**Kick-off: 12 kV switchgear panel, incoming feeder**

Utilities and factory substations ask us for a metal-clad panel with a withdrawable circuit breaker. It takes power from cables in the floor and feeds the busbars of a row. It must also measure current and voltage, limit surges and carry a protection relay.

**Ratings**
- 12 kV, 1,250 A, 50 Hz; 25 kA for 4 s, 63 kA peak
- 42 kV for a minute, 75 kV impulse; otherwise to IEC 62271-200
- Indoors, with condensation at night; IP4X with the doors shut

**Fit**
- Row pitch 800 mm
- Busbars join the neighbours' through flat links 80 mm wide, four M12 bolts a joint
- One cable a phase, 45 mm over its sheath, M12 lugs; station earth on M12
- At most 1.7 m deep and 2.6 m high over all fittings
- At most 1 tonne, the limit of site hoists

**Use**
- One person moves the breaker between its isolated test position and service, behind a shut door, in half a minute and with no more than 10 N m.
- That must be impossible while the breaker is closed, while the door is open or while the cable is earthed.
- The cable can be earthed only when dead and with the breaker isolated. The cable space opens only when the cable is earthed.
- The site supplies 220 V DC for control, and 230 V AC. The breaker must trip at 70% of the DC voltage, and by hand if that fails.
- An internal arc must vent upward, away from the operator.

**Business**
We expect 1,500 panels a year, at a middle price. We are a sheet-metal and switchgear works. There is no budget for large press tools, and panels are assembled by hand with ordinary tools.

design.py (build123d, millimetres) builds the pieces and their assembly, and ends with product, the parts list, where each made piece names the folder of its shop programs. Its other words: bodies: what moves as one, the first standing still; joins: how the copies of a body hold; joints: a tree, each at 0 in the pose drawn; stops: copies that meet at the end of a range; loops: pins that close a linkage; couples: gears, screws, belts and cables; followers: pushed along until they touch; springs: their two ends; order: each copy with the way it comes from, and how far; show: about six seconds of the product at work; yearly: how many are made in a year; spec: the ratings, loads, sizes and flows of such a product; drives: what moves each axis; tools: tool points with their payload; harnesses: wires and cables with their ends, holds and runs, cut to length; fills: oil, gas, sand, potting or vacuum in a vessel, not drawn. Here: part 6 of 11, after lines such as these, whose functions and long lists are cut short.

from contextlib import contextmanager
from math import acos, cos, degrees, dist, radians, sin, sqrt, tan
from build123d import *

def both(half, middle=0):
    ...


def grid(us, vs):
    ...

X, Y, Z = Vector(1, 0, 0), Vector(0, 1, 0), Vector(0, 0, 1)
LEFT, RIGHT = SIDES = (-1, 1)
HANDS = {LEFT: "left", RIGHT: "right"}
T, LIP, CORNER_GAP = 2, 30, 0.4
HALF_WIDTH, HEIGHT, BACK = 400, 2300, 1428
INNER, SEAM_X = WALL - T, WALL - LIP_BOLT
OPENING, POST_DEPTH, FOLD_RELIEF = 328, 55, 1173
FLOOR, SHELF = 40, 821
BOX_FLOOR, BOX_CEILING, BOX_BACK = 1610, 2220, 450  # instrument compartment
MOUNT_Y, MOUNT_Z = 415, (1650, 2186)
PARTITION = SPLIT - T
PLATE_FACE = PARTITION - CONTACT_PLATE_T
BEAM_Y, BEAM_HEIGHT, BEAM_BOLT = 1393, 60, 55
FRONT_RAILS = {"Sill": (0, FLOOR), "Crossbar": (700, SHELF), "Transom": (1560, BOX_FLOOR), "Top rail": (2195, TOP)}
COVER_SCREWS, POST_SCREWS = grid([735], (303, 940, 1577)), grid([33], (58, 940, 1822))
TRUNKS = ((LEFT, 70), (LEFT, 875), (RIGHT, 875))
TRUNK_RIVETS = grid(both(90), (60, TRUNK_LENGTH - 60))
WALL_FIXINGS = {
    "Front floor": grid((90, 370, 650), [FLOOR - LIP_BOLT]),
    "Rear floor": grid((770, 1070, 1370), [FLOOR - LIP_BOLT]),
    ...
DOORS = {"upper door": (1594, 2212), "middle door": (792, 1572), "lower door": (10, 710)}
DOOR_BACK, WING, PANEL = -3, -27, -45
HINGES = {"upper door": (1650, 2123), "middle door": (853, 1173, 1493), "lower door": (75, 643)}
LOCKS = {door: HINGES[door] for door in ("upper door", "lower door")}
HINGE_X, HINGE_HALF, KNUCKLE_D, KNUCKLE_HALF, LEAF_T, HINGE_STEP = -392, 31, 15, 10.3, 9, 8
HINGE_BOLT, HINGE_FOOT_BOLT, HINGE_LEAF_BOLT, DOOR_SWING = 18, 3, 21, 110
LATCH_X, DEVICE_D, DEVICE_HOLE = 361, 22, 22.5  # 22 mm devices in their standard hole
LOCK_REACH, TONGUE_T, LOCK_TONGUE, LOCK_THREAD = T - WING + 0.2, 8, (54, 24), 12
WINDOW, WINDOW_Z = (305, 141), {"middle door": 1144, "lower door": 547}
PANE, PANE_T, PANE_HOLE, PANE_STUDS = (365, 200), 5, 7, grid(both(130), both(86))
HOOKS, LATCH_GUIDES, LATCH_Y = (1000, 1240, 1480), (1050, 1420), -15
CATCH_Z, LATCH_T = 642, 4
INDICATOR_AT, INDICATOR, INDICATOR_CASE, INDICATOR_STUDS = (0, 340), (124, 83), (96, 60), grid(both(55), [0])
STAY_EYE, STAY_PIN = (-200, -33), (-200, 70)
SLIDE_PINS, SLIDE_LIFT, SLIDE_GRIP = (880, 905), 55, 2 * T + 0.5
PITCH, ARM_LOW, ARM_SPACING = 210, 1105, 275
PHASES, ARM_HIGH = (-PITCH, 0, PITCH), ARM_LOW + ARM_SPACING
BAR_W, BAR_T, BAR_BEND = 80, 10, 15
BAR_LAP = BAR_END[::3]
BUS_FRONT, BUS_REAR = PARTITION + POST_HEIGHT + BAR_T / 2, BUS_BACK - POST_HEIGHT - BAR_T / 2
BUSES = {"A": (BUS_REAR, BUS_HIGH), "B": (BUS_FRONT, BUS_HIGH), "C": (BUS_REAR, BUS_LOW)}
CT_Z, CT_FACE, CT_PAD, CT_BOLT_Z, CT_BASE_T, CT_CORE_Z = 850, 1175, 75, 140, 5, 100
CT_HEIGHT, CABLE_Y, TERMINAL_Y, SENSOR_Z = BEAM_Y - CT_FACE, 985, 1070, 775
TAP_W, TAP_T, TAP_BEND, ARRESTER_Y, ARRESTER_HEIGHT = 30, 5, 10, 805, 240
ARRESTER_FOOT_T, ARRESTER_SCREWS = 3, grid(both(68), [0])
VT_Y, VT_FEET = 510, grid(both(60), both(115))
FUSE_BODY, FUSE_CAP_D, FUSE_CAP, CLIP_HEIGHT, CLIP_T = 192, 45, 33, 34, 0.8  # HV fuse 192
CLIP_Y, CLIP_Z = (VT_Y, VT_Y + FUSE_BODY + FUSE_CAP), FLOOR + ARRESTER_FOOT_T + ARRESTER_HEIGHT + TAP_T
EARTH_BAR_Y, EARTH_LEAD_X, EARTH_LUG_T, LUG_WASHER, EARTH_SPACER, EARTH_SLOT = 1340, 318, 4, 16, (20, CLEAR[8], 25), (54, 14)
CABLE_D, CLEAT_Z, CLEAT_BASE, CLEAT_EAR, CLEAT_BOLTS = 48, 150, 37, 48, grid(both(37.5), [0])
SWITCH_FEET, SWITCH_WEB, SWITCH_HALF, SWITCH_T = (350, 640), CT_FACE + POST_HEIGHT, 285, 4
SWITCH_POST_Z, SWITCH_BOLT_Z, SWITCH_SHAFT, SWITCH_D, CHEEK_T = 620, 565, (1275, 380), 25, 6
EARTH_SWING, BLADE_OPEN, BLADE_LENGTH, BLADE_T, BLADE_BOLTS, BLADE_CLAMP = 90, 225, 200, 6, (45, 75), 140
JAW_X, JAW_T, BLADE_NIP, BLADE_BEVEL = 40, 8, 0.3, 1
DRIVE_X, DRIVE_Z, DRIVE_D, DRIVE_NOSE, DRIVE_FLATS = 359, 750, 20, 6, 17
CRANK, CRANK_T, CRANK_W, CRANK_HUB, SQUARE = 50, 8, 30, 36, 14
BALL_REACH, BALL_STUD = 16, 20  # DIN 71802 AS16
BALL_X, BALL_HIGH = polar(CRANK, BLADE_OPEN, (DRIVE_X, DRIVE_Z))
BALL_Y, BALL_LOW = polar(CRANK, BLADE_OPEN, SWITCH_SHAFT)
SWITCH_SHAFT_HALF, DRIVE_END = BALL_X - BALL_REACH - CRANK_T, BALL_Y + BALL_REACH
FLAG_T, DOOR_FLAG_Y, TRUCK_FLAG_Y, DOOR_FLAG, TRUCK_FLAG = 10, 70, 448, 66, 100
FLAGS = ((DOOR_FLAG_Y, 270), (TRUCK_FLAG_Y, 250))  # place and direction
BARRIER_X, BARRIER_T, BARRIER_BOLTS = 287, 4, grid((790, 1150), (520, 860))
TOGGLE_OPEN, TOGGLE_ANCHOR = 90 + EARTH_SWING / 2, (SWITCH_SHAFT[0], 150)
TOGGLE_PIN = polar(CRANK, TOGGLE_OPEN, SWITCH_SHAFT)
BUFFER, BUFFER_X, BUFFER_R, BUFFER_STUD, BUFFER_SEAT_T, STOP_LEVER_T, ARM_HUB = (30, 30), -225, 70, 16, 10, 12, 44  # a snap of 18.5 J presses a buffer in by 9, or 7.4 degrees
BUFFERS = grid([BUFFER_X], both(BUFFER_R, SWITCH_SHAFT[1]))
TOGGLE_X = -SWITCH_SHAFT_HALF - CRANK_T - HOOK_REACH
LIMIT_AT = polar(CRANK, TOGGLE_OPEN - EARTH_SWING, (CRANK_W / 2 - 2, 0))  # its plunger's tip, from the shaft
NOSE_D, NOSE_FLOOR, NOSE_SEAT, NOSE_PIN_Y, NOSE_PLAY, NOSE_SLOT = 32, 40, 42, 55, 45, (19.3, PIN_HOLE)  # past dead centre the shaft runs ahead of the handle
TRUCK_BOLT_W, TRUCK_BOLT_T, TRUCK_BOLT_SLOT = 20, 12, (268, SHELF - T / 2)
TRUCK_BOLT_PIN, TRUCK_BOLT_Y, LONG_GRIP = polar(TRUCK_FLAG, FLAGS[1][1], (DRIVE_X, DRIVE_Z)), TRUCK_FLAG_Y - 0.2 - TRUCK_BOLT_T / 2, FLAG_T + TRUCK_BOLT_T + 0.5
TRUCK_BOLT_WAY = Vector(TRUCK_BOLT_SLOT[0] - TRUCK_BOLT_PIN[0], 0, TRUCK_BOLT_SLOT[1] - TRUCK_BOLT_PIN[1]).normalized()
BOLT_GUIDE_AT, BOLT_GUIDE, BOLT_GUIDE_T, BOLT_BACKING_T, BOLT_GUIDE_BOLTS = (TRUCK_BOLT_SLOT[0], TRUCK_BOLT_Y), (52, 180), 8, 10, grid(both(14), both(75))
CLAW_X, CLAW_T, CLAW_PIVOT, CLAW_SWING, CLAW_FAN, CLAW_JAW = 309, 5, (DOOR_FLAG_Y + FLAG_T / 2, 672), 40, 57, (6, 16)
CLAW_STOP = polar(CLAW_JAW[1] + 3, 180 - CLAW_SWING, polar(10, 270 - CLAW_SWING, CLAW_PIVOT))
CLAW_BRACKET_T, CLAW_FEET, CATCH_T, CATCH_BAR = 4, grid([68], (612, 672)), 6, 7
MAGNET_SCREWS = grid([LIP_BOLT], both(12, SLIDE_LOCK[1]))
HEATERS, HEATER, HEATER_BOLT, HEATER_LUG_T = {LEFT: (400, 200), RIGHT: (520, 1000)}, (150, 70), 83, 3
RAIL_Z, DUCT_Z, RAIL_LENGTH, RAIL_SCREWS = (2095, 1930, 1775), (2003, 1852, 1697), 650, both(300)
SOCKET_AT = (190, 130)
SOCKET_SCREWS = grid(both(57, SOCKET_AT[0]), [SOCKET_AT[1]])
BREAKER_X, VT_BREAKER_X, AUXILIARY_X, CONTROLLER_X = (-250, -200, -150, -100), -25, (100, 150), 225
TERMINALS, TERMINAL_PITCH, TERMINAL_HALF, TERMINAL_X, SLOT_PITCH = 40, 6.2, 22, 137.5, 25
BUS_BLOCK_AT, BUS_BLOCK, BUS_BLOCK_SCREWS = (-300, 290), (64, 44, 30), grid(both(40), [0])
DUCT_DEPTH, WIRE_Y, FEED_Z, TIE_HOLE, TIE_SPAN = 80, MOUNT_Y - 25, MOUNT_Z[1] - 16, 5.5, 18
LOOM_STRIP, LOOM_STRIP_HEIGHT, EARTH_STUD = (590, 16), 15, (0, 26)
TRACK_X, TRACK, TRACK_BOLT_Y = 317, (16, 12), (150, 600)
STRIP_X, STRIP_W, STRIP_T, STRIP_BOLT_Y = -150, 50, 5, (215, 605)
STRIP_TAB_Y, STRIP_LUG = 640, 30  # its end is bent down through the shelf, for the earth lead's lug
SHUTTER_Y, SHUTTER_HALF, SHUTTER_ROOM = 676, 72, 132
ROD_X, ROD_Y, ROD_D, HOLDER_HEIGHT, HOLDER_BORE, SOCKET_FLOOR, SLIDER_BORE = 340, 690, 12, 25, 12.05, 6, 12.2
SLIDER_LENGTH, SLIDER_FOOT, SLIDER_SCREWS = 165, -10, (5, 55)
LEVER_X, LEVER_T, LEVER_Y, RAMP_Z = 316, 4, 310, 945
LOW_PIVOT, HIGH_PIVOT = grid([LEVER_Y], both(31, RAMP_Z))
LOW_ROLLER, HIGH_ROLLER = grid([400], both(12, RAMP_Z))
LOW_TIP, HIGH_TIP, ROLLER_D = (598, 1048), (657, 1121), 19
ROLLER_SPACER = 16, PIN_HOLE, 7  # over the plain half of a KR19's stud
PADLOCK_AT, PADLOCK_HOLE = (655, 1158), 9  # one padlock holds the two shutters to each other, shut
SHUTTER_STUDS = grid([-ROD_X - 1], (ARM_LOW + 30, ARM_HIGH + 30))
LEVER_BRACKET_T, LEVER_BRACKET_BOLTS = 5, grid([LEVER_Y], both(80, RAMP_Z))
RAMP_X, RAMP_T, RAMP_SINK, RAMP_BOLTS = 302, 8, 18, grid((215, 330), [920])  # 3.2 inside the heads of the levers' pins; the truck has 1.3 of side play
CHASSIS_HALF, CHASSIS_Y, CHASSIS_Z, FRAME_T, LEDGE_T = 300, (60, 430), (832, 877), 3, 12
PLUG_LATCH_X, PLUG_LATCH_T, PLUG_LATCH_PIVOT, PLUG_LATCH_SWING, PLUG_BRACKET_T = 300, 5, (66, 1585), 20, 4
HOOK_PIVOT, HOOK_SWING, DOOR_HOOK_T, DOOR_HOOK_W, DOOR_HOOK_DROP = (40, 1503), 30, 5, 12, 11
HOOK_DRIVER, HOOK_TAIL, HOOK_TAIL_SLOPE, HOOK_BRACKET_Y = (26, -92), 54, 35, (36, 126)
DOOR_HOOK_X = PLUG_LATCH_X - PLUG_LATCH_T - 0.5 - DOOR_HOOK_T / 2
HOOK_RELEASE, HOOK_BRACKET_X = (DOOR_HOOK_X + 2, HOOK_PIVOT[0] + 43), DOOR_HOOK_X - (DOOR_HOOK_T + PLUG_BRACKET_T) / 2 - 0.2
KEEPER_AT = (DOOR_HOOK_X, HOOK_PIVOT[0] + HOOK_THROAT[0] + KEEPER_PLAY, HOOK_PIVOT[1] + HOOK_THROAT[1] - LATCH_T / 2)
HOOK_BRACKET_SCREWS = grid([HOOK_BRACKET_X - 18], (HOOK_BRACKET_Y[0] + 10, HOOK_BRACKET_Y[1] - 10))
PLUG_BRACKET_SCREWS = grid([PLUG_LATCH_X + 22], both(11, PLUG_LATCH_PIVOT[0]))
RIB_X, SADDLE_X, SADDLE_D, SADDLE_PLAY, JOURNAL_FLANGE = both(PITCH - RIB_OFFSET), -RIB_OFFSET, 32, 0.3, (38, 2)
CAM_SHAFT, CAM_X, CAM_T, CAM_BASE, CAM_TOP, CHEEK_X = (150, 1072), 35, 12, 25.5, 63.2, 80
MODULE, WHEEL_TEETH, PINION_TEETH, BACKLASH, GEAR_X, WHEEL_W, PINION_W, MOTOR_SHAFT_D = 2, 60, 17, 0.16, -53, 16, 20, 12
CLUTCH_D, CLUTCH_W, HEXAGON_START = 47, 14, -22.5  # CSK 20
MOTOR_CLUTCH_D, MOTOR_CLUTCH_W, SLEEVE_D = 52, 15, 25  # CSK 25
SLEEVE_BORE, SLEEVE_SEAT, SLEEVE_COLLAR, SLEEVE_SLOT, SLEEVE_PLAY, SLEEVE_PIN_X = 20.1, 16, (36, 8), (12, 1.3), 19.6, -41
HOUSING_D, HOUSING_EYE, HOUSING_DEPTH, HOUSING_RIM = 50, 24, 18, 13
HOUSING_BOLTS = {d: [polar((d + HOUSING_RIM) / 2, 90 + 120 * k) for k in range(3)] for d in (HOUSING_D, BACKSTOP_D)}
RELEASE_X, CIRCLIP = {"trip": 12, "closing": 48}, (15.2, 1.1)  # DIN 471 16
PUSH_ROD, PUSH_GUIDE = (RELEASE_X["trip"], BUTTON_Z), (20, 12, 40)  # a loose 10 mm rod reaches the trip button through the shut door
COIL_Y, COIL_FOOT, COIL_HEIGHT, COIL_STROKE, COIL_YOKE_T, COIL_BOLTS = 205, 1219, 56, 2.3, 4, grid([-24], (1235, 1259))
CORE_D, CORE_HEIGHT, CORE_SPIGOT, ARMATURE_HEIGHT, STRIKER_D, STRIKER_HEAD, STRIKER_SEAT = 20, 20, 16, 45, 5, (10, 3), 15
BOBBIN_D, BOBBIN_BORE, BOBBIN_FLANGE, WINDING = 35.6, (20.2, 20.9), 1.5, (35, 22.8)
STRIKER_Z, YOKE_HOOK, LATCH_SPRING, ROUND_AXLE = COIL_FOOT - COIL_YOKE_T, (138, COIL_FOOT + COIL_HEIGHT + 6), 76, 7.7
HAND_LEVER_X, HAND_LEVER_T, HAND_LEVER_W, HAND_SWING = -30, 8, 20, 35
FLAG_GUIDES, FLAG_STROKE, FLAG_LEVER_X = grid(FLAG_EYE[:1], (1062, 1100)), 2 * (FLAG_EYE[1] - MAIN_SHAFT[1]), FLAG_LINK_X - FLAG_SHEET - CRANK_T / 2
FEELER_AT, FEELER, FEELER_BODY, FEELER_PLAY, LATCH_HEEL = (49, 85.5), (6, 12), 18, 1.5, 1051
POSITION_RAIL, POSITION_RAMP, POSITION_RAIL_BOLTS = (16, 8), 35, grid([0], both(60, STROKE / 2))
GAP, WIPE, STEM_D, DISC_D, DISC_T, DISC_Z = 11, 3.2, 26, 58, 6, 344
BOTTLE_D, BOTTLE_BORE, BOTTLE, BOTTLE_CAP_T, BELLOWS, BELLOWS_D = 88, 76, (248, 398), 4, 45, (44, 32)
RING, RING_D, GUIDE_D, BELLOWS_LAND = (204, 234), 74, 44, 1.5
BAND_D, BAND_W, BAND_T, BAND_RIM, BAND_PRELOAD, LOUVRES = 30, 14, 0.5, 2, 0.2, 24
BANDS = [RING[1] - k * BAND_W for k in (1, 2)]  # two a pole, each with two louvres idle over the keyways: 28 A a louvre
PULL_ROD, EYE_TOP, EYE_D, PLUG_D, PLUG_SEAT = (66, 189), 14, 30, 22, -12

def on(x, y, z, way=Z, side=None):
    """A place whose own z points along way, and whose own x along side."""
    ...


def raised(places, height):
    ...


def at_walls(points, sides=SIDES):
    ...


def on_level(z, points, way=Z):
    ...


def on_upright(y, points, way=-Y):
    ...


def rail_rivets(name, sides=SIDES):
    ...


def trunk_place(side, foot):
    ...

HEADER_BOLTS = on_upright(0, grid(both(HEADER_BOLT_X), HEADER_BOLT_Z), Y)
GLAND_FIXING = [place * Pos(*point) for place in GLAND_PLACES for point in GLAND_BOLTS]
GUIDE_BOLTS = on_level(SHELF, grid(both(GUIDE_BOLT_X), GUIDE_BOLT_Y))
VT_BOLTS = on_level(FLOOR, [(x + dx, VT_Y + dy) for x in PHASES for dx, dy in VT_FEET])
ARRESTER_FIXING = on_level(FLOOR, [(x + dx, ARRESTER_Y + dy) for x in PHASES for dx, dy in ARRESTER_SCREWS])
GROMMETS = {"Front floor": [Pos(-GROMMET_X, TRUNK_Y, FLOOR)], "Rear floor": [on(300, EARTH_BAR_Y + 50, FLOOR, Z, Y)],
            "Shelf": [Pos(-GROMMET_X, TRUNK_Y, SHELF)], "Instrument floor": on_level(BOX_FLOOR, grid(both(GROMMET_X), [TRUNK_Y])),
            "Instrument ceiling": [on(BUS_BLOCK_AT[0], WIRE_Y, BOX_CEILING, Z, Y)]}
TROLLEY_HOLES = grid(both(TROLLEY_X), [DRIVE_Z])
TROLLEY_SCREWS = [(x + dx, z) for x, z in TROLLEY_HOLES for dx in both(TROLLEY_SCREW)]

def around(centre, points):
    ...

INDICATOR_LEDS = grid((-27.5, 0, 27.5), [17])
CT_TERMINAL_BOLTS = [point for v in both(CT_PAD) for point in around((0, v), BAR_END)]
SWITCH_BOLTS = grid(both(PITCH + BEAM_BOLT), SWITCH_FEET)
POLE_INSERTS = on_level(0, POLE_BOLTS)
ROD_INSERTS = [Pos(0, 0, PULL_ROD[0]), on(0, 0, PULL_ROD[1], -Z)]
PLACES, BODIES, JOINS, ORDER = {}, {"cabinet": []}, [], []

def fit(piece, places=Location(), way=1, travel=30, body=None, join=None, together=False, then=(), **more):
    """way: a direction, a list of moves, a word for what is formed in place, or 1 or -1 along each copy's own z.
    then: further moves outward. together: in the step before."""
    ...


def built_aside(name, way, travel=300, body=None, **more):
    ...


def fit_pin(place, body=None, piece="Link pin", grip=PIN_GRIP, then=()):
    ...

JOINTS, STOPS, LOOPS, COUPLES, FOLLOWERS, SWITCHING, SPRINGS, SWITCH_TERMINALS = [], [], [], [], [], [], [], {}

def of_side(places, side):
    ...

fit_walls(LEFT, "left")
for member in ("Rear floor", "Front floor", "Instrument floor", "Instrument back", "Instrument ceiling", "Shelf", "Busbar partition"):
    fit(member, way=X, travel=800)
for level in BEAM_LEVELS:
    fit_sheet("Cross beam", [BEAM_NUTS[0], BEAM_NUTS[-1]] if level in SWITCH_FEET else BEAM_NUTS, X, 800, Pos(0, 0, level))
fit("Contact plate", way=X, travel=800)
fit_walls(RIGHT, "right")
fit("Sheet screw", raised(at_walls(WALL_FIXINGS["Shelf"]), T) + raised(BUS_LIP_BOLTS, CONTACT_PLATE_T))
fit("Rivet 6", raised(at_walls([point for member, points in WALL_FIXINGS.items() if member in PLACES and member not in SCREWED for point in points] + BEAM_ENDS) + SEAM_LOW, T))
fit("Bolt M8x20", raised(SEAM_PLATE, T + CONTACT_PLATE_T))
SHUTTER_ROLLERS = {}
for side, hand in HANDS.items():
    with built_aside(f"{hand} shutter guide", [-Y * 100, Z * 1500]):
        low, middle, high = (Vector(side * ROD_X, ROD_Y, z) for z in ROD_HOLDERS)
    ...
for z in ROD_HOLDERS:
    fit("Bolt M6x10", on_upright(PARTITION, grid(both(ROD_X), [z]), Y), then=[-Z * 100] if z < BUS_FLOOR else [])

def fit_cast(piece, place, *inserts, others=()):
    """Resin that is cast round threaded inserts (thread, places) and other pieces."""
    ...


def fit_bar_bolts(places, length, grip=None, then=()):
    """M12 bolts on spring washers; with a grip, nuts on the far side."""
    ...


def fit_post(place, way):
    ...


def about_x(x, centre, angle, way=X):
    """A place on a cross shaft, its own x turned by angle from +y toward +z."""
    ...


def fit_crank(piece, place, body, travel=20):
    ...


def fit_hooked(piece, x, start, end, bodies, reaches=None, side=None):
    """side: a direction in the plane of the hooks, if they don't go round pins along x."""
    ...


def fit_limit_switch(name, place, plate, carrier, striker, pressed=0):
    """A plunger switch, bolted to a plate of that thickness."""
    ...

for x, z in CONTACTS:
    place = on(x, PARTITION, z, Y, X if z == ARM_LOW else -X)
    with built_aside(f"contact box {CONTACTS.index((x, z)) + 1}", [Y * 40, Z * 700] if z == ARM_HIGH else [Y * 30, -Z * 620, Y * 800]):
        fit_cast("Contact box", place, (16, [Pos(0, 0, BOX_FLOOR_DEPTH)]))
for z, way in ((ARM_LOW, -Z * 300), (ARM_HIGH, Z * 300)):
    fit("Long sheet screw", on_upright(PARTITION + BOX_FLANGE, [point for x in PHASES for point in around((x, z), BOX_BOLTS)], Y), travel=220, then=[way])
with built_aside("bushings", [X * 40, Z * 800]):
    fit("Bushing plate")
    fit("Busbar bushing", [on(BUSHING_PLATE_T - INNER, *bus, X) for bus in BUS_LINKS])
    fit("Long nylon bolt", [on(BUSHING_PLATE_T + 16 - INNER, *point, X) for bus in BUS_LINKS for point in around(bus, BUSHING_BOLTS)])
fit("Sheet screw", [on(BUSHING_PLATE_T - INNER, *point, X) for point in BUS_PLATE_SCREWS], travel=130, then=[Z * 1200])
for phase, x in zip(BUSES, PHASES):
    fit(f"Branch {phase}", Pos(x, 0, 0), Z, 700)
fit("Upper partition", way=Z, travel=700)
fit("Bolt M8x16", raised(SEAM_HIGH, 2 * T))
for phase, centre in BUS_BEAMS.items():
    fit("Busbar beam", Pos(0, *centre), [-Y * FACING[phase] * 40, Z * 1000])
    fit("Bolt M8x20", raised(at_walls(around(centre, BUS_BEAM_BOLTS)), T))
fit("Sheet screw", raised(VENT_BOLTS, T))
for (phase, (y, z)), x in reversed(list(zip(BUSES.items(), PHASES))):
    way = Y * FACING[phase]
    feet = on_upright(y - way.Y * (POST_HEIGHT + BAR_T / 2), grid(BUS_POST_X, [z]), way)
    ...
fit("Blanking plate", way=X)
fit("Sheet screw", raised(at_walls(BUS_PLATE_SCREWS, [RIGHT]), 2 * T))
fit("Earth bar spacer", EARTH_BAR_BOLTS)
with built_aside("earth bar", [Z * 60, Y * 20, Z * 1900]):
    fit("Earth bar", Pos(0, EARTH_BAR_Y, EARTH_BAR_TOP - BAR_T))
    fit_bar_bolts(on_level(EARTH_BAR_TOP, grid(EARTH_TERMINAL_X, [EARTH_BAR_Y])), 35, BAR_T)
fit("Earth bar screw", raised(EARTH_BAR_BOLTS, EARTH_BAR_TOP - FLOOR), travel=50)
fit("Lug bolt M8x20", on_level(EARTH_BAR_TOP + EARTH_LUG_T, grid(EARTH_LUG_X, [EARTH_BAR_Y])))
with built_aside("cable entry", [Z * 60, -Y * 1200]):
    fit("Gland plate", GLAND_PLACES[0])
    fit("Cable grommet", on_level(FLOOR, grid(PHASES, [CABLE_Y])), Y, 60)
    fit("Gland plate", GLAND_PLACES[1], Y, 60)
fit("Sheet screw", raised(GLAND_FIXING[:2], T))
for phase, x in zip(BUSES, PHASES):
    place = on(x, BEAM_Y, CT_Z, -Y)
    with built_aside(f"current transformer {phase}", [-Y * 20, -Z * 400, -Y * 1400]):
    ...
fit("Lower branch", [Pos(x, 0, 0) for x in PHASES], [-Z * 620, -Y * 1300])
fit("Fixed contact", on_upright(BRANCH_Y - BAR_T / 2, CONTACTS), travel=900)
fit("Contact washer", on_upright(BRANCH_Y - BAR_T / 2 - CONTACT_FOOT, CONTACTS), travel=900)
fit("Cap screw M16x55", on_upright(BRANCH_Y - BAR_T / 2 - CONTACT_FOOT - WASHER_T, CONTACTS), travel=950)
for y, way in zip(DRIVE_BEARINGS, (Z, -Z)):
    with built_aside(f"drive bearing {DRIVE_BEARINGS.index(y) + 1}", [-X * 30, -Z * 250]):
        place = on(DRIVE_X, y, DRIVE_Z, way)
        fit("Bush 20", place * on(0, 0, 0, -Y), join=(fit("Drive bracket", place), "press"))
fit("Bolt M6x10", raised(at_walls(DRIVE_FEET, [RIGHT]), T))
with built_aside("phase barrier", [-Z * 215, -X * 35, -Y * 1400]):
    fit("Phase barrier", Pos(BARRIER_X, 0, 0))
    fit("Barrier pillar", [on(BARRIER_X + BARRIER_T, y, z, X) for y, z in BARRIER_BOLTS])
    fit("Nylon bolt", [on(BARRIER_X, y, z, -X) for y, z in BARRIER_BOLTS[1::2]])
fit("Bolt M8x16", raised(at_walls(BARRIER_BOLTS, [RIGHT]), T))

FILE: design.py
with built_aside("earthing switch", -Y, 1500):
    frame = fit("Switch frame")
    fit("Buffer seat", on(BUFFER_X, SWITCH_WEB + SWITCH_T, SWITCH_SHAFT[1], Y), join=(frame, "weld"))
    buffers = fit("Stop buffer", on_upright(SWITCH_WEB, BUFFERS))
    with built_aside("earthing shaft", -Y, body="earthing switch"):
        arms = [about_x(x + JAW_X, SWITCH_SHAFT, BLADE_OPEN) for x in PHASES]
        switch_shaft = fit("Switch shaft", Pos(0, *SWITCH_SHAFT) * Rot(BLADE_OPEN, 0, 0))
        fit("Blade arm", arms, X, 520, join=(switch_shaft, "weld"))
        fit("Stop lever", about_x(BUFFER_X, SWITCH_SHAFT, 0), -X, 100, join=(switch_shaft, "weld"))
    for side, piece in zip(SIDES, ("Toggle cheek", "Switch cheek")):
        fit(piece, Pos(side * (SWITCH_HALF + CHEEK_T / 2), *SWITCH_SHAFT), X * side, join=(frame, "weld"))
    fit("Bush 25", [on(side * (SWITCH_HALF + CHEEK_T), *SWITCH_SHAFT, X * side) for side in SIDES], join=(["Toggle cheek-1", "Switch cheek-1"], "press"))
    fit("Switch spacer", [on(side * (SWITCH_SHAFT_HALF - 0.3), *SWITCH_SHAFT, -X * side) for side in SIDES], -1, body="earthing switch")
    pack = JAW_T / 2 + BLADE_T
    fit("Earthing blade", raised(arms, BLADE_T / 2 - pack), -1, body="earthing switch")
    fit("Blade sleeve", [arm * Pos(BLADE_CLAMP, 0, -JAW_T / 2) for arm in arms], body="earthing switch")
    fit("Earthing blade", [arm * on(0, 0, pack - BLADE_T / 2, -Z) for arm in arms], -1, 15, "earthing switch")
    blade_bolts = fit("Lug bolt M8x40", [arm * on(BLADE_BOLTS[0], 0, -pack - EARTH_LUG_T, -Z) for arm in arms], travel=42, body="earthing switch")  # a lug under head and nut
    fit("Blade spring", [arm * on(BLADE_CLAMP, 0, -pack, -Z) for arm in arms], body="earthing switch")
    fit("Bolt M8x40", [arm * on(BLADE_CLAMP, 0, -pack - 10, -Z) for arm in arms], travel=42, body="earthing switch")
    fit("Nut M8", [arm * Pos(BLADE_BOLTS[0], 0, pack + EARTH_LUG_T) for arm in arms], travel=14, body="earthing switch")
    fit("Nut M8", [arm * Pos(BLADE_CLAMP, 0, pack) for arm in arms], travel=14, body="earthing switch")
    fit("Star link", [arm * on(0, 0, PITCH / 2, X) for arm in arms[:2]], -Plane(arms[0]).y_dir, 200, "earthing switch")
    for arm, (left, right), length in zip(arms, ((0, BAR_T), (BAR_T, BAR_T), (BAR_T, 0)), (50, 60, 50)):
        fit(f"Washer bolt M12x{length}", arm * on(BLADE_BOLTS[1], 0, -pack - left, -Z), travel=length, body="earthing switch")
        fit("Washer nut M12", arm * Pos(BLADE_BOLTS[1], 0, pack + right), travel=20, body="earthing switch")
    toggle = about_x(-SWITCH_SHAFT_HALF, SWITCH_SHAFT, TOGGLE_OPEN, -X)
    toggle_crank = fit_crank("Earthing crank", toggle, "earthing switch")
    fit("Spring post", toggle * Pos(CRANK, 0, CRANK_T), body="earthing switch")
    fit("Spring anchor", on(-SWITCH_HALF - CHEEK_T, *TOGGLE_ANCHOR, -X))
    fit("Washer bolt M8x20", on(-SWITCH_HALF, *TOGGLE_ANCHOR, X))
    limit = on(-SWITCH_HALF - CHEEK_T, *around(SWITCH_SHAFT, [LIMIT_AT])[0], -X)
    fit_limit_switch("earthed switch", limit, CHEEK_T, "cabinet", toggle_crank[0])
    for place in on_upright(SWITCH_WEB, grid(PHASES, [SWITCH_POST_Z])):
        fit_post(place, -Y)
    fit("Bolt M12x20", on_upright(SWITCH_WEB + SWITCH_T, grid(PHASES, [SWITCH_POST_Z]), Y))
fit("Bolt M8x16", on_upright(BEAM_Y - SWITCH_T, SWITCH_BOLTS), then=[-Z * 160])
fit("Nylon bolt", [on(BARRIER_X, y, z, -X) for y, z in BARRIER_BOLTS[::2]])
fit_hooked("Toggle spring", TOGGLE_X, TOGGLE_PIN, TOGGLE_ANCHOR, ("earthing switch", "cabinet"))

fit("Bolt guide", Pos(*BOLT_GUIDE_AT, SHELF))
fit("Guide backing", on(*BOLT_GUIDE_AT, SHELF - T, -Z))
fit("Bolt M8x20", on_level(SHELF - T - BOLT_BACKING_T, around(BOLT_GUIDE_AT, BOLT_GUIDE_BOLTS), -Z), travel=250)
flags = [on(DRIVE_X, y + FLAG_T / 2, DRIVE_Z, -Y) * Rot(0, 0, angle) for y, angle in FLAGS]
fit("Truck flag", flags[1], -Z, 100, "earthing drive")
drive_shaft = fit("Drive shaft", Pos(DRIVE_X, 0, DRIVE_Z) * Rot(0, -BLADE_OPEN, 0), -Y, 1300, "earthing drive")
fit("Dowel 6x36", flags[1] * on(0, -18, 0, Y), -1, 38, "earthing drive", (drive_shaft, "press"), then=[-Y * 30, -Z * 200])
bolt_eye = on(TRUCK_BOLT_PIN[0], TRUCK_BOLT_Y, TRUCK_BOLT_PIN[1], -Y, TRUCK_BOLT_WAY)
fit("Truck bolt", bolt_eye, -TRUCK_BOLT_WAY, 100, "truck bolt", then=[-X * 200])
fit_pin(bolt_eye * Pos(0, 0, TRUCK_BOLT_T / 2 + 0.3), "earthing drive", "Long pin", LONG_GRIP)
fit("Door flag", flags[0], travel=100, body="earthing drive")
fit("Dowel 6x36", flags[0] * on(0, -18, 0, Y), -1, 60, "earthing drive", (drive_shaft, "press"))
fit("Drive nose", on(DRIVE_X, 0, DRIVE_Z, Y) * Rot(0, 0, NOSE_PLAY / 2), -1, 100, "drive nose")
nose_pin = fit("Dowel 8x32", on(DRIVE_X - NOSE_D / 2, NOSE_PIN_Y, DRIVE_Z, X), -1, 40, "earthing drive", (drive_shaft, "press"))
with built_aside("claw bracket", [-Z * 10, -Y * 200]):
    claw_stop = fit("Dowel 6x10", on(CLAW_X + CLAW_T / 2 + 0.2 + CLAW_BRACKET_T, *CLAW_STOP, -X), join=(fit("Claw bracket"), "press"))
fit("Bolt M6x10", raised(at_walls(CLAW_FEET, [RIGHT]), T))
driven = about_x(SWITCH_SHAFT_HALF, SWITCH_SHAFT, BLADE_OPEN)
with built_aside("earthing rod", [X * 10, -Z * 15, Y * 99, Z * 800, Y * 10, Z * 900], body="earthing rod"):
    fit("Earthing rod", on(BALL_X, BALL_Y, BALL_HIGH - 20))
    for socket, way, body in ((on(BALL_X, BALL_Y, BALL_HIGH, -Y, -Z), Z, "earthing drive"), (on(BALL_X, BALL_Y, BALL_LOW, X, Z), -Z, "earthing switch")):
        fit("Nut M10", socket * on(35, 0, 0, X), way)
        fit("Ball socket", socket, way)
        fit("Ball stud", raised([socket], -BALL_REACH), body=body, together=True)
    fit("Earthing crank", driven, -X, body="earthing switch")
    fit("Nut M10", on(SWITCH_SHAFT_HALF, BALL_Y, BALL_LOW, -X), body="earthing switch")
fit("Washer bolt M8x20", raised([driven], CRANK_T), travel=20, body="earthing switch", then=[Y * 80])
fit_crank("Earthing crank", on(DRIVE_X, DRIVE_END, DRIVE_Z, Y, Vector(BALL_X - DRIVE_X, 0, BALL_HIGH - DRIVE_Z)), "earthing drive", 90)
fit("Nut M10", on(BALL_X, DRIVE_END + CRANK_T, BALL_HIGH, Y), travel=90, body="earthing drive")

BETWEEN_PHASES = [-X * PITCH / 2, -Z * 300]
fit("Voltage sensor", on_upright(PARTITION, grid(PHASES, [SENSOR_Z]), Y), then=[-Z * 150])
fit("Bolt M12x20", on_upright(PLATE_FACE, grid(PHASES, [SENSOR_Z])))
for phase, x in zip(BUSES, PHASES):
    with built_aside(f"cable bar {phase}", [-Z * 155, -Y * 1300]):
        fit("Cable bar", Pos(x, 0, 0))
        fit("Cable terminal", Pos(x, 0, 0), -Z)
        fit_bar_bolts(on_level(CT_Z + BAR_T / 2, around((x, TERMINAL_Y), BAR_LAP)), 40, 2 * BAR_T)
        fit("Earthing contact", Pos(x, 0, 0), -Y)
        fit_bar_bolts([on(x, CT_FACE, SWITCH_BOLT_Z, Y)], 40, BAR_T + JAW_T)
fit_bar_bolts(on_upright(CT_FACE - BAR_T, [point for x in PHASES for point in around((x, CT_Z), CT_TERMINAL_BOLTS)]), 30, then=BETWEEN_PHASES)
fit_bar_bolts(on_upright(CT_FACE - BAR_T - JAW_T, grid(PHASES, [SWITCH_POST_Z])), 40)
with built_aside("cleat rail", [Z * 60, -Y * 1300]):
    cleats = on_upright(CABLE_Y + CLEAT_BASE, grid(PHASES, [CLEAT_Z]))
    fit("Cleat rail")
    fit("Cable cleat", cleats)
    fit("Bolt M8x60", [cleat * Pos(*point, CLEAT_EAR) for cleat in cleats for point in CLEAT_BOLTS], travel=65)
    fit("Nut M8", [cleat * on(*point, -FRAME_T, -Z) for cleat in cleats for point in CLEAT_BOLTS])
fit("Sheet screw", raised(GLAND_FIXING[2:], T + FRAME_T), then=[Y * 25, Z * 160])
for phase, x in zip(BUSES, PHASES):
    with built_aside(f"arrester {phase}", [Z * 10, -Y * 900]):
        fit("Arrester foot", Pos(x, ARRESTER_Y, FLOOR))
        fit("Arrester", Pos(x, ARRESTER_Y, FLOOR + ARRESTER_FOOT_T))
        fit("Bolt M10x20", on(x, ARRESTER_Y, FLOOR, -Z), travel=22)
fit("Sheet screw", raised(ARRESTER_FIXING, ARRESTER_FOOT_T))
fit("Tap bar", [Pos(x, 0, 0) for x in PHASES], [-X * PITCH / 2, -Z * 90, -Y * 900])
fit_bar_bolts(on_upright(BUS_FRONT + BAR_T / 2 + TAP_T, grid(PHASES, [SENSOR_Z]), Y), 35, then=BETWEEN_PHASES)
fit("Bolt M10x20", on_level(CLIP_Z, grid(PHASES, [ARRESTER_Y])))
fit("Voltage transformer", on_level(FLOOR, grid(PHASES, [VT_Y])), -Y, 700)
fit("Sheet screw", raised(VT_BOLTS, 4), travel=300)
clips = fit("Fuse clip", on_level(CLIP_Z, grid(PHASES, CLIP_Y)))
fit("Bolt M6x16", on_level(CLIP_Z + CLIP_T, grid(PHASES, CLIP_Y)))
fit("Nut M6", on_level(CLIP_Z - TAP_T, grid(PHASES, CLIP_Y[1:]), -Z))
fuses = fit("Fuse", on_upright(sum(CLIP_Y) / 2, grid(PHASES, [CLIP_Z + CLIP_HEIGHT])), Z, 60)
JOINS += [[clip, fuses[k // 2], "clamp"] for k, clip in enumerate(clips)]

# Control gear
for side, (y, z) in HEATERS.items():
    fit("Heater", on(side * INNER, y, z, -X * side))
    fit("Tapping screw", [on(side * (INNER - HEATER_LUG_T), at, z, -X * side) for at in both(HEATER_BOLT, y)], travel=80)
with built_aside("control gear", -Y, 500):
    fit("Mounting plate")
    rails = fit("DIN rail", on_upright(MOUNT_Y, grid([0], RAIL_Z)))
    fit("Wire duct", on_upright(MOUNT_Y, grid([0], DUCT_Z)))
    fit("Tapping screw", on_upright(MOUNT_Y - 1, grid(RAIL_SCREWS, RAIL_Z)) + on_upright(MOUNT_Y - T, grid(RAIL_SCREWS, DUCT_Z)), travel=DUCT_DEPTH + 15)
    for device, row, xs in (("Miniature breaker", 0, BREAKER_X), ("VT breaker", 0, [VT_BREAKER_X]), ("Auxiliary relay", 0, AUXILIARY_X), ("Heater controller", 0, [CONTROLLER_X]),
                            ("Terminal strip", 1, both(TERMINAL_X)), ("Terminal strip", 2, both(TERMINAL_X))):
        fit(device, on_upright(MOUNT_Y, grid(xs, [RAIL_Z[row]])), X, 700, join=([rails[row]], "clamp"))
fit("Sheet screw", raised(at_walls(WALL_FIXINGS["Mounting plate"]), T))
fit("Control socket", on(*SOCKET_AT, BOX_FLOOR - T, -Z))
fit("Pan screw M5x10", on_level(BOX_FLOOR, SOCKET_SCREWS))
fit("Bus block", Pos(*BUS_BLOCK_AT, BOX_CEILING))
fit("Tapping screw", on_level(BOX_CEILING + 3, around(BUS_BLOCK_AT, BUS_BLOCK_SCREWS)))

# Rails and shutters
fit("Track", on_level(SHELF, grid(both(TRACK_X), [0])))
fit("Bolt M6x12", on_level(SHELF - T, grid(both(TRACK_X), TRACK_BOLT_Y), -Z), travel=250)
fit("Earth strip", Pos(STRIP_X, 0, SHELF), travel=60)
fit("Bolt M6x8", on_level(SHELF - T, grid([STRIP_X], STRIP_BOLT_Y), -Z), travel=250)
strip_stud = fit("Lug bolt M8x20", on(STRIP_X, STRIP_TAB_Y - EARTH_LUG_T, SHELF - STRIP_LUG, -Y), then=[-Z * 200])
fit("Nut M8", on(STRIP_X, STRIP_TAB_Y + STRIP_T, SHELF - STRIP_LUG, Y), travel=14, then=[-Z * 200])
fit("Position rail", Pos(*FEELER_AT, SHELF))
fit("Bolt M6x8", on_level(SHELF - T, around(FEELER_AT, POSITION_RAIL_BOLTS), -Z), travel=250)
fit("Rail guide left", way=-Y, travel=700)
fit("Rail guide right", way=-Y, travel=700)
fit("Sheet screw", raised(GUIDE_BOLTS, FRAME_T), travel=20)
for name, level, stud in zip(("lower shutter", "upper shutter"), (ARM_LOW, ARM_HIGH), on_upright(SHUTTER_Y, SHUTTER_STUDS)):
    with built_aside(name, -Y, 200, name):
        plate = fit(name.capitalize())
        if level == ARM_LOW:
            fit("Padlock lug", Pos(RAMP_X - LEVER_T, *PADLOCK_AT), -Y, join=(plate, "weld"))
        fit("Flush stud", raised([stud], -T), -1, join=(plate, "press"))
        fit("Nut M5", stud)
    fit("Pan screw M5x16", on_upright(SHUTTER_Y, grid(both(ROD_X - 14), [level + z for z in SLIDER_SCREWS])), body=name)
for side, hand in HANDS.items():
    inward, inner = -X * side, side * (LEVER_X - 0.3)
    with built_aside(f"{hand} shutter levers", -Y, 700):
        fit("Lever bracket", on(side * INNER, LEVER_Y, RAMP_Z, Z, X * side))
        for name, pivot, *rollers in (("lower", LOW_PIVOT, LOW_ROLLER, LOW_TIP), ("upper", HIGH_PIVOT, HIGH_ROLLER, HIGH_TIP)):
            body = f"{hand} {name} lever"
            fit(f"{name.capitalize()} lever", Pos(side * (LEVER_X + LEVER_T / 2), *pivot), inward, body=body)
            fit_pin(on(inner, *pivot, inward))
            SHUTTER_ROLLERS[body] = fit("Shutter roller", [on(side * LEVER_X, *roller, inward) for roller in rollers], body=body)
            seats = [on(side * (LEVER_X + LEVER_T), *roller, -inward) for roller in rollers]
            fit("Roller spacer", seats, body=body)
            fit("Nut M8", raised(seats, ROLLER_SPACER[2]), body=body)
    fit("Pan screw M5x8", raised(at_walls(LEVER_BRACKET_BOLTS, [side]), T))
with built_aside("plug latch", [-Z * 60, -X * 20, -Y * 400]):
    fit("Plug bracket")
    place = Pos(PLUG_LATCH_X, *PLUG_LATCH_PIVOT) * Rot(-PLUG_LATCH_SWING, 0, 0)
    hook_driver = fit("Dowel 6x10", place * on(0, *HOOK_DRIVER, -X), body="plug latch", join=(fit("Plug latch", place, -X, body="plug latch"), "press"))
    fit_pin(on(PLUG_LATCH_X - PLUG_LATCH_T - 0.3, *PLUG_LATCH_PIVOT, -X))
with built_aside("door hook", [-Z * 35, -Y * 400]):
    fit("Hook bracket")
    fit("Door hook", Pos(DOOR_HOOK_X, *HOOK_PIVOT) * Rot(-HOOK_SWING, 0, 0), X, body="door hook")
    fit_pin(on(DOOR_HOOK_X + DOOR_HOOK_T / 2 + 0.3, *HOOK_PIVOT, X))
fit("Pan screw M5x8", on_level(BOX_FLOOR, PLUG_BRACKET_SCREWS + HOOK_BRACKET_SCREWS))
fit("Sheet screw", Pos(*HOOK_RELEASE, BOX_FLOOR))

# Wiring, trunking and front frame
site_entry, earth_entry, *passages = sum(GROMMETS.values(), [])
fit("Blind grommet", [site_entry, earth_entry], travel=15)
WIRED_AFTER = fit("Wiring grommet", passages, travel=15)[-1]
fit("Wire duct lid", on_upright(MOUNT_Y, grid([0], DUCT_Z)))
for side, foot in TRUNKS:
    fit("Trunking", trunk_place(side, foot), -Y, 300)
    fit("Rivet 6", [trunk_place(side, foot) * place for place in on_level(-T, TRUNK_RIVETS, -Z)])
post_pads = raised(at_walls(POST_SCREWS), HALF_WIDTH - T - INNER)
with built_aside("left post", -Y, 100):
    fit("Post pad", of_side(post_pads, LEFT), -1, join=(fit("Post left"), "weld"))
with built_aside("right post", -Y):
    fit("Post pad", of_side(post_pads, RIGHT), -1, join=(fit("Post right"), "weld"))
    fit("Port slide", on(DRIVE_X, 0, DRIVE_Z, -Y), body="port slide")
    slide_pins = [fit_pin(place, None, "Slide pin", SLIDE_GRIP)[0] for place in on_upright(-T - 0.3, grid([DRIVE_X], SLIDE_PINS))]
    fit("Lock magnet", way=Y)
    fit("Magnet bolt", body="slide lock", together=True)
    fit("Pan screw M5x8", [on(OPENING, y, z, -X) for y, z in MAGNET_SCREWS])

fit("Countersunk screw M6x12", post_pads)
for rail in FRONT_RAILS:
    with built_aside(rail.lower(), -Y):
        fit(rail)
        if rail == "Crossbar":
            fit("Trolley socket", on_upright(T, TROLLEY_HOLES), Y)
            fit("Button screw M6x12", on_upright(0, TROLLEY_SCREWS))
    fit("Rivet 6", raised(rail_rivets(rail), T), travel=20)
with built_aside("header", -Y):
    header = fit("Header")
    for side, end in zip(SIDES, ("Header end left", "Header end right")):
        fit(end, way=X * side, travel=60, join=(header, "weld"))
fit("Sheet screw", raised(HEADER_BOLTS, T), travel=20)


def on_panel(*points):
    return on_upright(PANEL, points)


def behind_panel(points, gap=0):
    return on_upright(PANEL + T + gap, points, Y)


LOOM_STRIPS = {"upper door": on(0, PANEL + T, 1770, Y), "middle door": on(-280, PANEL + T, 1120, Y, Z), "lower door": on(0, PANEL + T, 270, Y)}


def fit_door_leaf(door):
    skin = fit(door.capitalize())
    fit("Door cap", [Pos(0, 0, DOORS[door][0]), Pos(0, 0, DOORS[door][1] - T)], Y, 60, join=(skin, "weld"))
    if door == "upper door":
        fit("Stay lug", Pos(*STAY_EYE, BOX_FLOOR), Y, join=(skin, "weld"))
    if door == "middle door":
        fit("Latch lug", [Pos(LATCH_X + 3, LATCH_Y, z) for z in LATCH_GUIDES], Y, join=(skin, "weld"))
        fit("Door keeper", Pos(*KEEPER_AT), Y, join=(skin, "weld"))
        fit("Rod guide", behind_panel([PUSH_ROD]), join=(skin, "weld"))
    if door == "lower door":
        fit("Door catch", Pos(0, 0, CATCH_Z), Y, join=(skin, "weld"))
    if door in WINDOW_Z:
        middle = (0, WINDOW_Z[door])
        with built_aside(f"{door} window", Y):
            fit("Flush stud", behind_panel(around(middle, PANE_STUDS)), -1, join=(fit("Pane seat", behind_panel([middle]), join=(skin, "weld")), "press"))
        fit("Pane", behind_panel([middle], T))
        fit("Pane frame", behind_panel([middle], T + PANE_T))
        fit("Nut M5", behind_panel(around(middle, PANE_STUDS), 2 * T + PANE_T))
    stud = LOOM_STRIPS[door] * Pos(*EARTH_STUD, LOOM_STRIP_HEIGHT)
    with built_aside(f"{door} loom strip", Y):
        fit("Flush stud", raised([stud], -T), -1, join=(fit("Loom strip", LOOM_STRIPS[door], join=(skin, "weld")), "press"))
    fit("Nut M5", stud)
    knuckles = [Pos(HINGE_X, WING, z) for z in HINGES[door]]
    fit("Hinge leaf", knuckles, -Y)
    fit("Hinge foot", knuckles, body="cabinet", together=True)
    fit("Pan screw M5x8", on_upright(WING + T, [(HINGE_X + HINGE_LEAF_BOLT, z) for level in HINGES[door] for z in both(HINGE_BOLT, level)], Y))
    for name, z in lock_names(door):
        fit("Lock body", on(LATCH_X, WING, z, -Y), travel=50)
        fit("Lock spindle", on(LATCH_X, WING, z, -Y), body=name, together=True)
        fit("Panel nut", on(LATCH_X, WING + T, z, Y), travel=40)


def lock_names(door):
    return [(f"{door} lock {k}", z) for k, z in enumerate(LOCKS.get(door, ()), 1)]


def hang(door):
    fit("Bolt M5x10", on_upright(T, [(HINGE_X + HINGE_FOOT_BOLT, z) for level in HINGES[door] for z in both(HINGE_BOLT, level)], Y), [Y * 11, X * 25])
    for name, z in lock_names(door):
        way_in = [Y * 7, -X * 72, Y * 210, Z * (BOX_CEILING - 20 - z), -X * 586, Y * 135] if door == "upper door" else [Z * (150 - z), Y * 7, -X * 25]
        through_duct = [Z * 45, X * 100, Z * 100] if door == "upper door" else []
        fit("Lock tongue", on(LATCH_X, WING + LOCK_REACH + TONGUE_T, z, -Y), [Y * 9, -X * 3, Y * 24, *way_in, *through_duct], body=name)
        fit("Washer bolt M6x20", on(LATCH_X, WING + LOCK_REACH + TONGUE_T, z, Y), [Y * 33, *way_in], body=name)


# Lower door and its interlock
with built_aside("lower door", -Y, body="lower door"):
    fit_door_leaf("lower door")
    fit("Indicator case", on_panel(INDICATOR_AT), travel=90)
    fit("Indicator fascia", on_panel(INDICATOR_AT), together=True)
    for colour, point in zip(("yellow", "green", "red"), around(INDICATOR_AT, INDICATOR_LEDS)):
        fit(f"Indicator lens {colour}", on_panel(point), together=True)
    fit("Nut M4", behind_panel(around(INDICATOR_AT, INDICATOR_STUDS)))
hang("lower door")
fit("Lock key", on(LATCH_X, WING, LOCKS["lower door"][0], -Y), body="lower door lock 1")
fit("Door claw", Pos(CLAW_X, *CLAW_PIVOT), [Z * 11, -X * 60, -Z * 440, X * 70], body="door claw")
fit_pin(on(CLAW_X - CLAW_T / 2 - 0.3, *CLAW_PIVOT, -X, Z), then=[-X * 45, -Z * 440, X * 70])


def fit_bearing(place, body, piece="Bearing housing", bearing="Bearing", d=HOUSING_D):
    with built_aside(f"{piece.lower()} {len(PLACES.get(piece, [])) + 1}", Plane(place).z_dir, 60):
        housing = fit(piece, place)
        fit(f"{bearing} outer ring", raised([place], -HOUSING_DEPTH), -1, join=(housing, "press"))
        fit(f"{bearing} inner ring", raised([place], -HOUSING_DEPTH), body=body, join=(BODIES[body][:1], "press"), together=True)
    fit("Bolt M6x10", [place * Pos(u, v, 5) for u, v in HOUSING_BOLTS[d]])


def fit_pinned(shaft, centre, *parts):
    """Slides (piece, x) onto a hexagon shaft, from left to right, and pins each but the flag lever and the journal."""
    for piece, x in sorted(parts, key=lambda part: part[1]):
        fit(piece, on(x, *centre, X), X, 300 - x)
        if x not in (FLAG_LEVER_X, SADDLE_X):
            fit("Dowel 4x40", Pos(x, centre[0], centre[1] - 20), travel=70, join=(shaft, "press"))


def fit_clutches():
    """Hand lever and wheel, each on a sprag clutch that turns the cam shaft forward only."""
    ring = on(HAND_LEVER_X - CLUTCH_W / 2, *CAM_SHAFT, X)
    with built_aside("charging lever", -X, 90, "charging lever"):
        fit("Clutch outer ring", ring, join=(fit("Charging lever", on(HAND_LEVER_X, *CAM_SHAFT, X)), "press"))
        fit("Clutch inner ring", ring, body="cam shaft", join=(["Cam shaft-1"], "press"), together=True)
    fit("Dowel 6x36", Pos(SLEEVE_PIN_X, CAM_SHAFT[0], CAM_SHAFT[1] - SLEEVE_COLLAR[0] / 2), travel=70, join=(["Cam shaft-1"], "press"))
    ring = on(GEAR_X - MOTOR_CLUTCH_W / 2, *CAM_SHAFT, X)
    with built_aside("charging wheel", -X, 90, "charging wheel"):
        fit("Motor clutch outer ring", ring, join=(fit("Charging wheel", on(GEAR_X, *CAM_SHAFT, X)), "press"))
        inner = fit("Motor clutch inner ring", ring, together=True)
        fit("Drive sleeve", about_x(GEAR_X + MOTOR_CLUTCH_W / 2, CAM_SHAFT, 90 + SLEEVE_PLAY / 2), join=(inner, "press"))


def fit_coils():
    yoke = fit("Coil yoke")
    for name, x in RELEASE_X.items():
        foot = Pos(x, COIL_Y, COIL_FOOT)
        with built_aside(f"{name} coil", -Y, 100):
            fit("Coil winding", raised([foot], BOBBIN_FLANGE), "wound", join=(fit("Coil bobbin", foot), "glue"))
        fit("Coil core", foot, travel=70, join=(yoke, "press"))
        armature = fit("Coil armature", raised([foot], CORE_HEIGHT + COIL_STROKE), travel=40, body=f"{name} armature")
        fit("Coil striker", Pos(x, COIL_Y, STRIKER_Z), -1, 50, f"{name} armature", (armature, "press"))


def fit_pole(phase, foot):
    contact, eye = f"contact {phase}", f"drive eye {phase}"

    def at(z, way=Z):
        return foot * on(0, 0, z, way)

    envelope = fit("Interrupter envelope", foot)
    fit("Vapour shield", at(BOTTLE[0] + BELLOWS + 3), Z, 120, join=(envelope, "braze"))
    caps = fit("Bellows flange", at(BOTTLE[0], -Z), join=(envelope, "braze"))
    bellows = fit("Bellows", at(BOTTLE[0]), Z, 160, join=(caps, "braze"))
    SPRINGS.append({"copy": bellows[0], "from": ["truck", at(BOTTLE[0]).position], "to": [contact, at(BOTTLE[0] + BELLOWS).position]})  # brazed to the moving stem too
    fit("Contact disc", at(DISC_Z - GAP - DISC_T), Z, 80, contact, (fit("Moving stem", foot, Z, 220, contact), "braze"))
    with built_aside(f"fixed electrode {phase}", Z, 80):
        stem = fit("Fixed stem", foot)
        fit("Contact disc", at(DISC_Z + DISC_T, -Z), join=(stem, "braze"))
        caps += fit("Interrupter cap", at(BOTTLE[1]), travel=50, join=(stem, "braze"))
    JOINS.append([caps[1], envelope[0], "braze"])
    inside = envelope + caps + stem + fit("Upper terminal", foot)
    fit("Stem guide", at(RING[1]), -Z, 60)
    for z in BANDS:
        fit("Contact band", at(z) * Rot(0, 0, 180 / LOUVRES), -Z, 60)
    inside += fit("Lower terminal", foot, -Z, 60)
    fit_cast("Pole", foot, (8, POLE_INSERTS), others=inside)
    with built_aside(f"pull rod {phase}", -Z, 260, contact):
        fit_cast("Pull rod", foot, (12, ROD_INSERTS))
        fit("Stem stud", at(PULL_ROD[1] + 20))  # shims on it set the wipe
        spring = fit("Contact spring", at(EYE_TOP), -Z)
        drive_eye = fit("Drive eye", foot, -Z, body=eye)
        fit("Wipe bolt", foot, -Z, 140)
        fit("Thrust plug", at(PLUG_SEAT, -Z), travel=40, body=eye, join=(drive_eye, "press"))
    SPRINGS.append({"copy": spring[0], "from": [eye, at(EYE_TOP).position], "to": [contact, at(PULL_ROD[0]).position]})
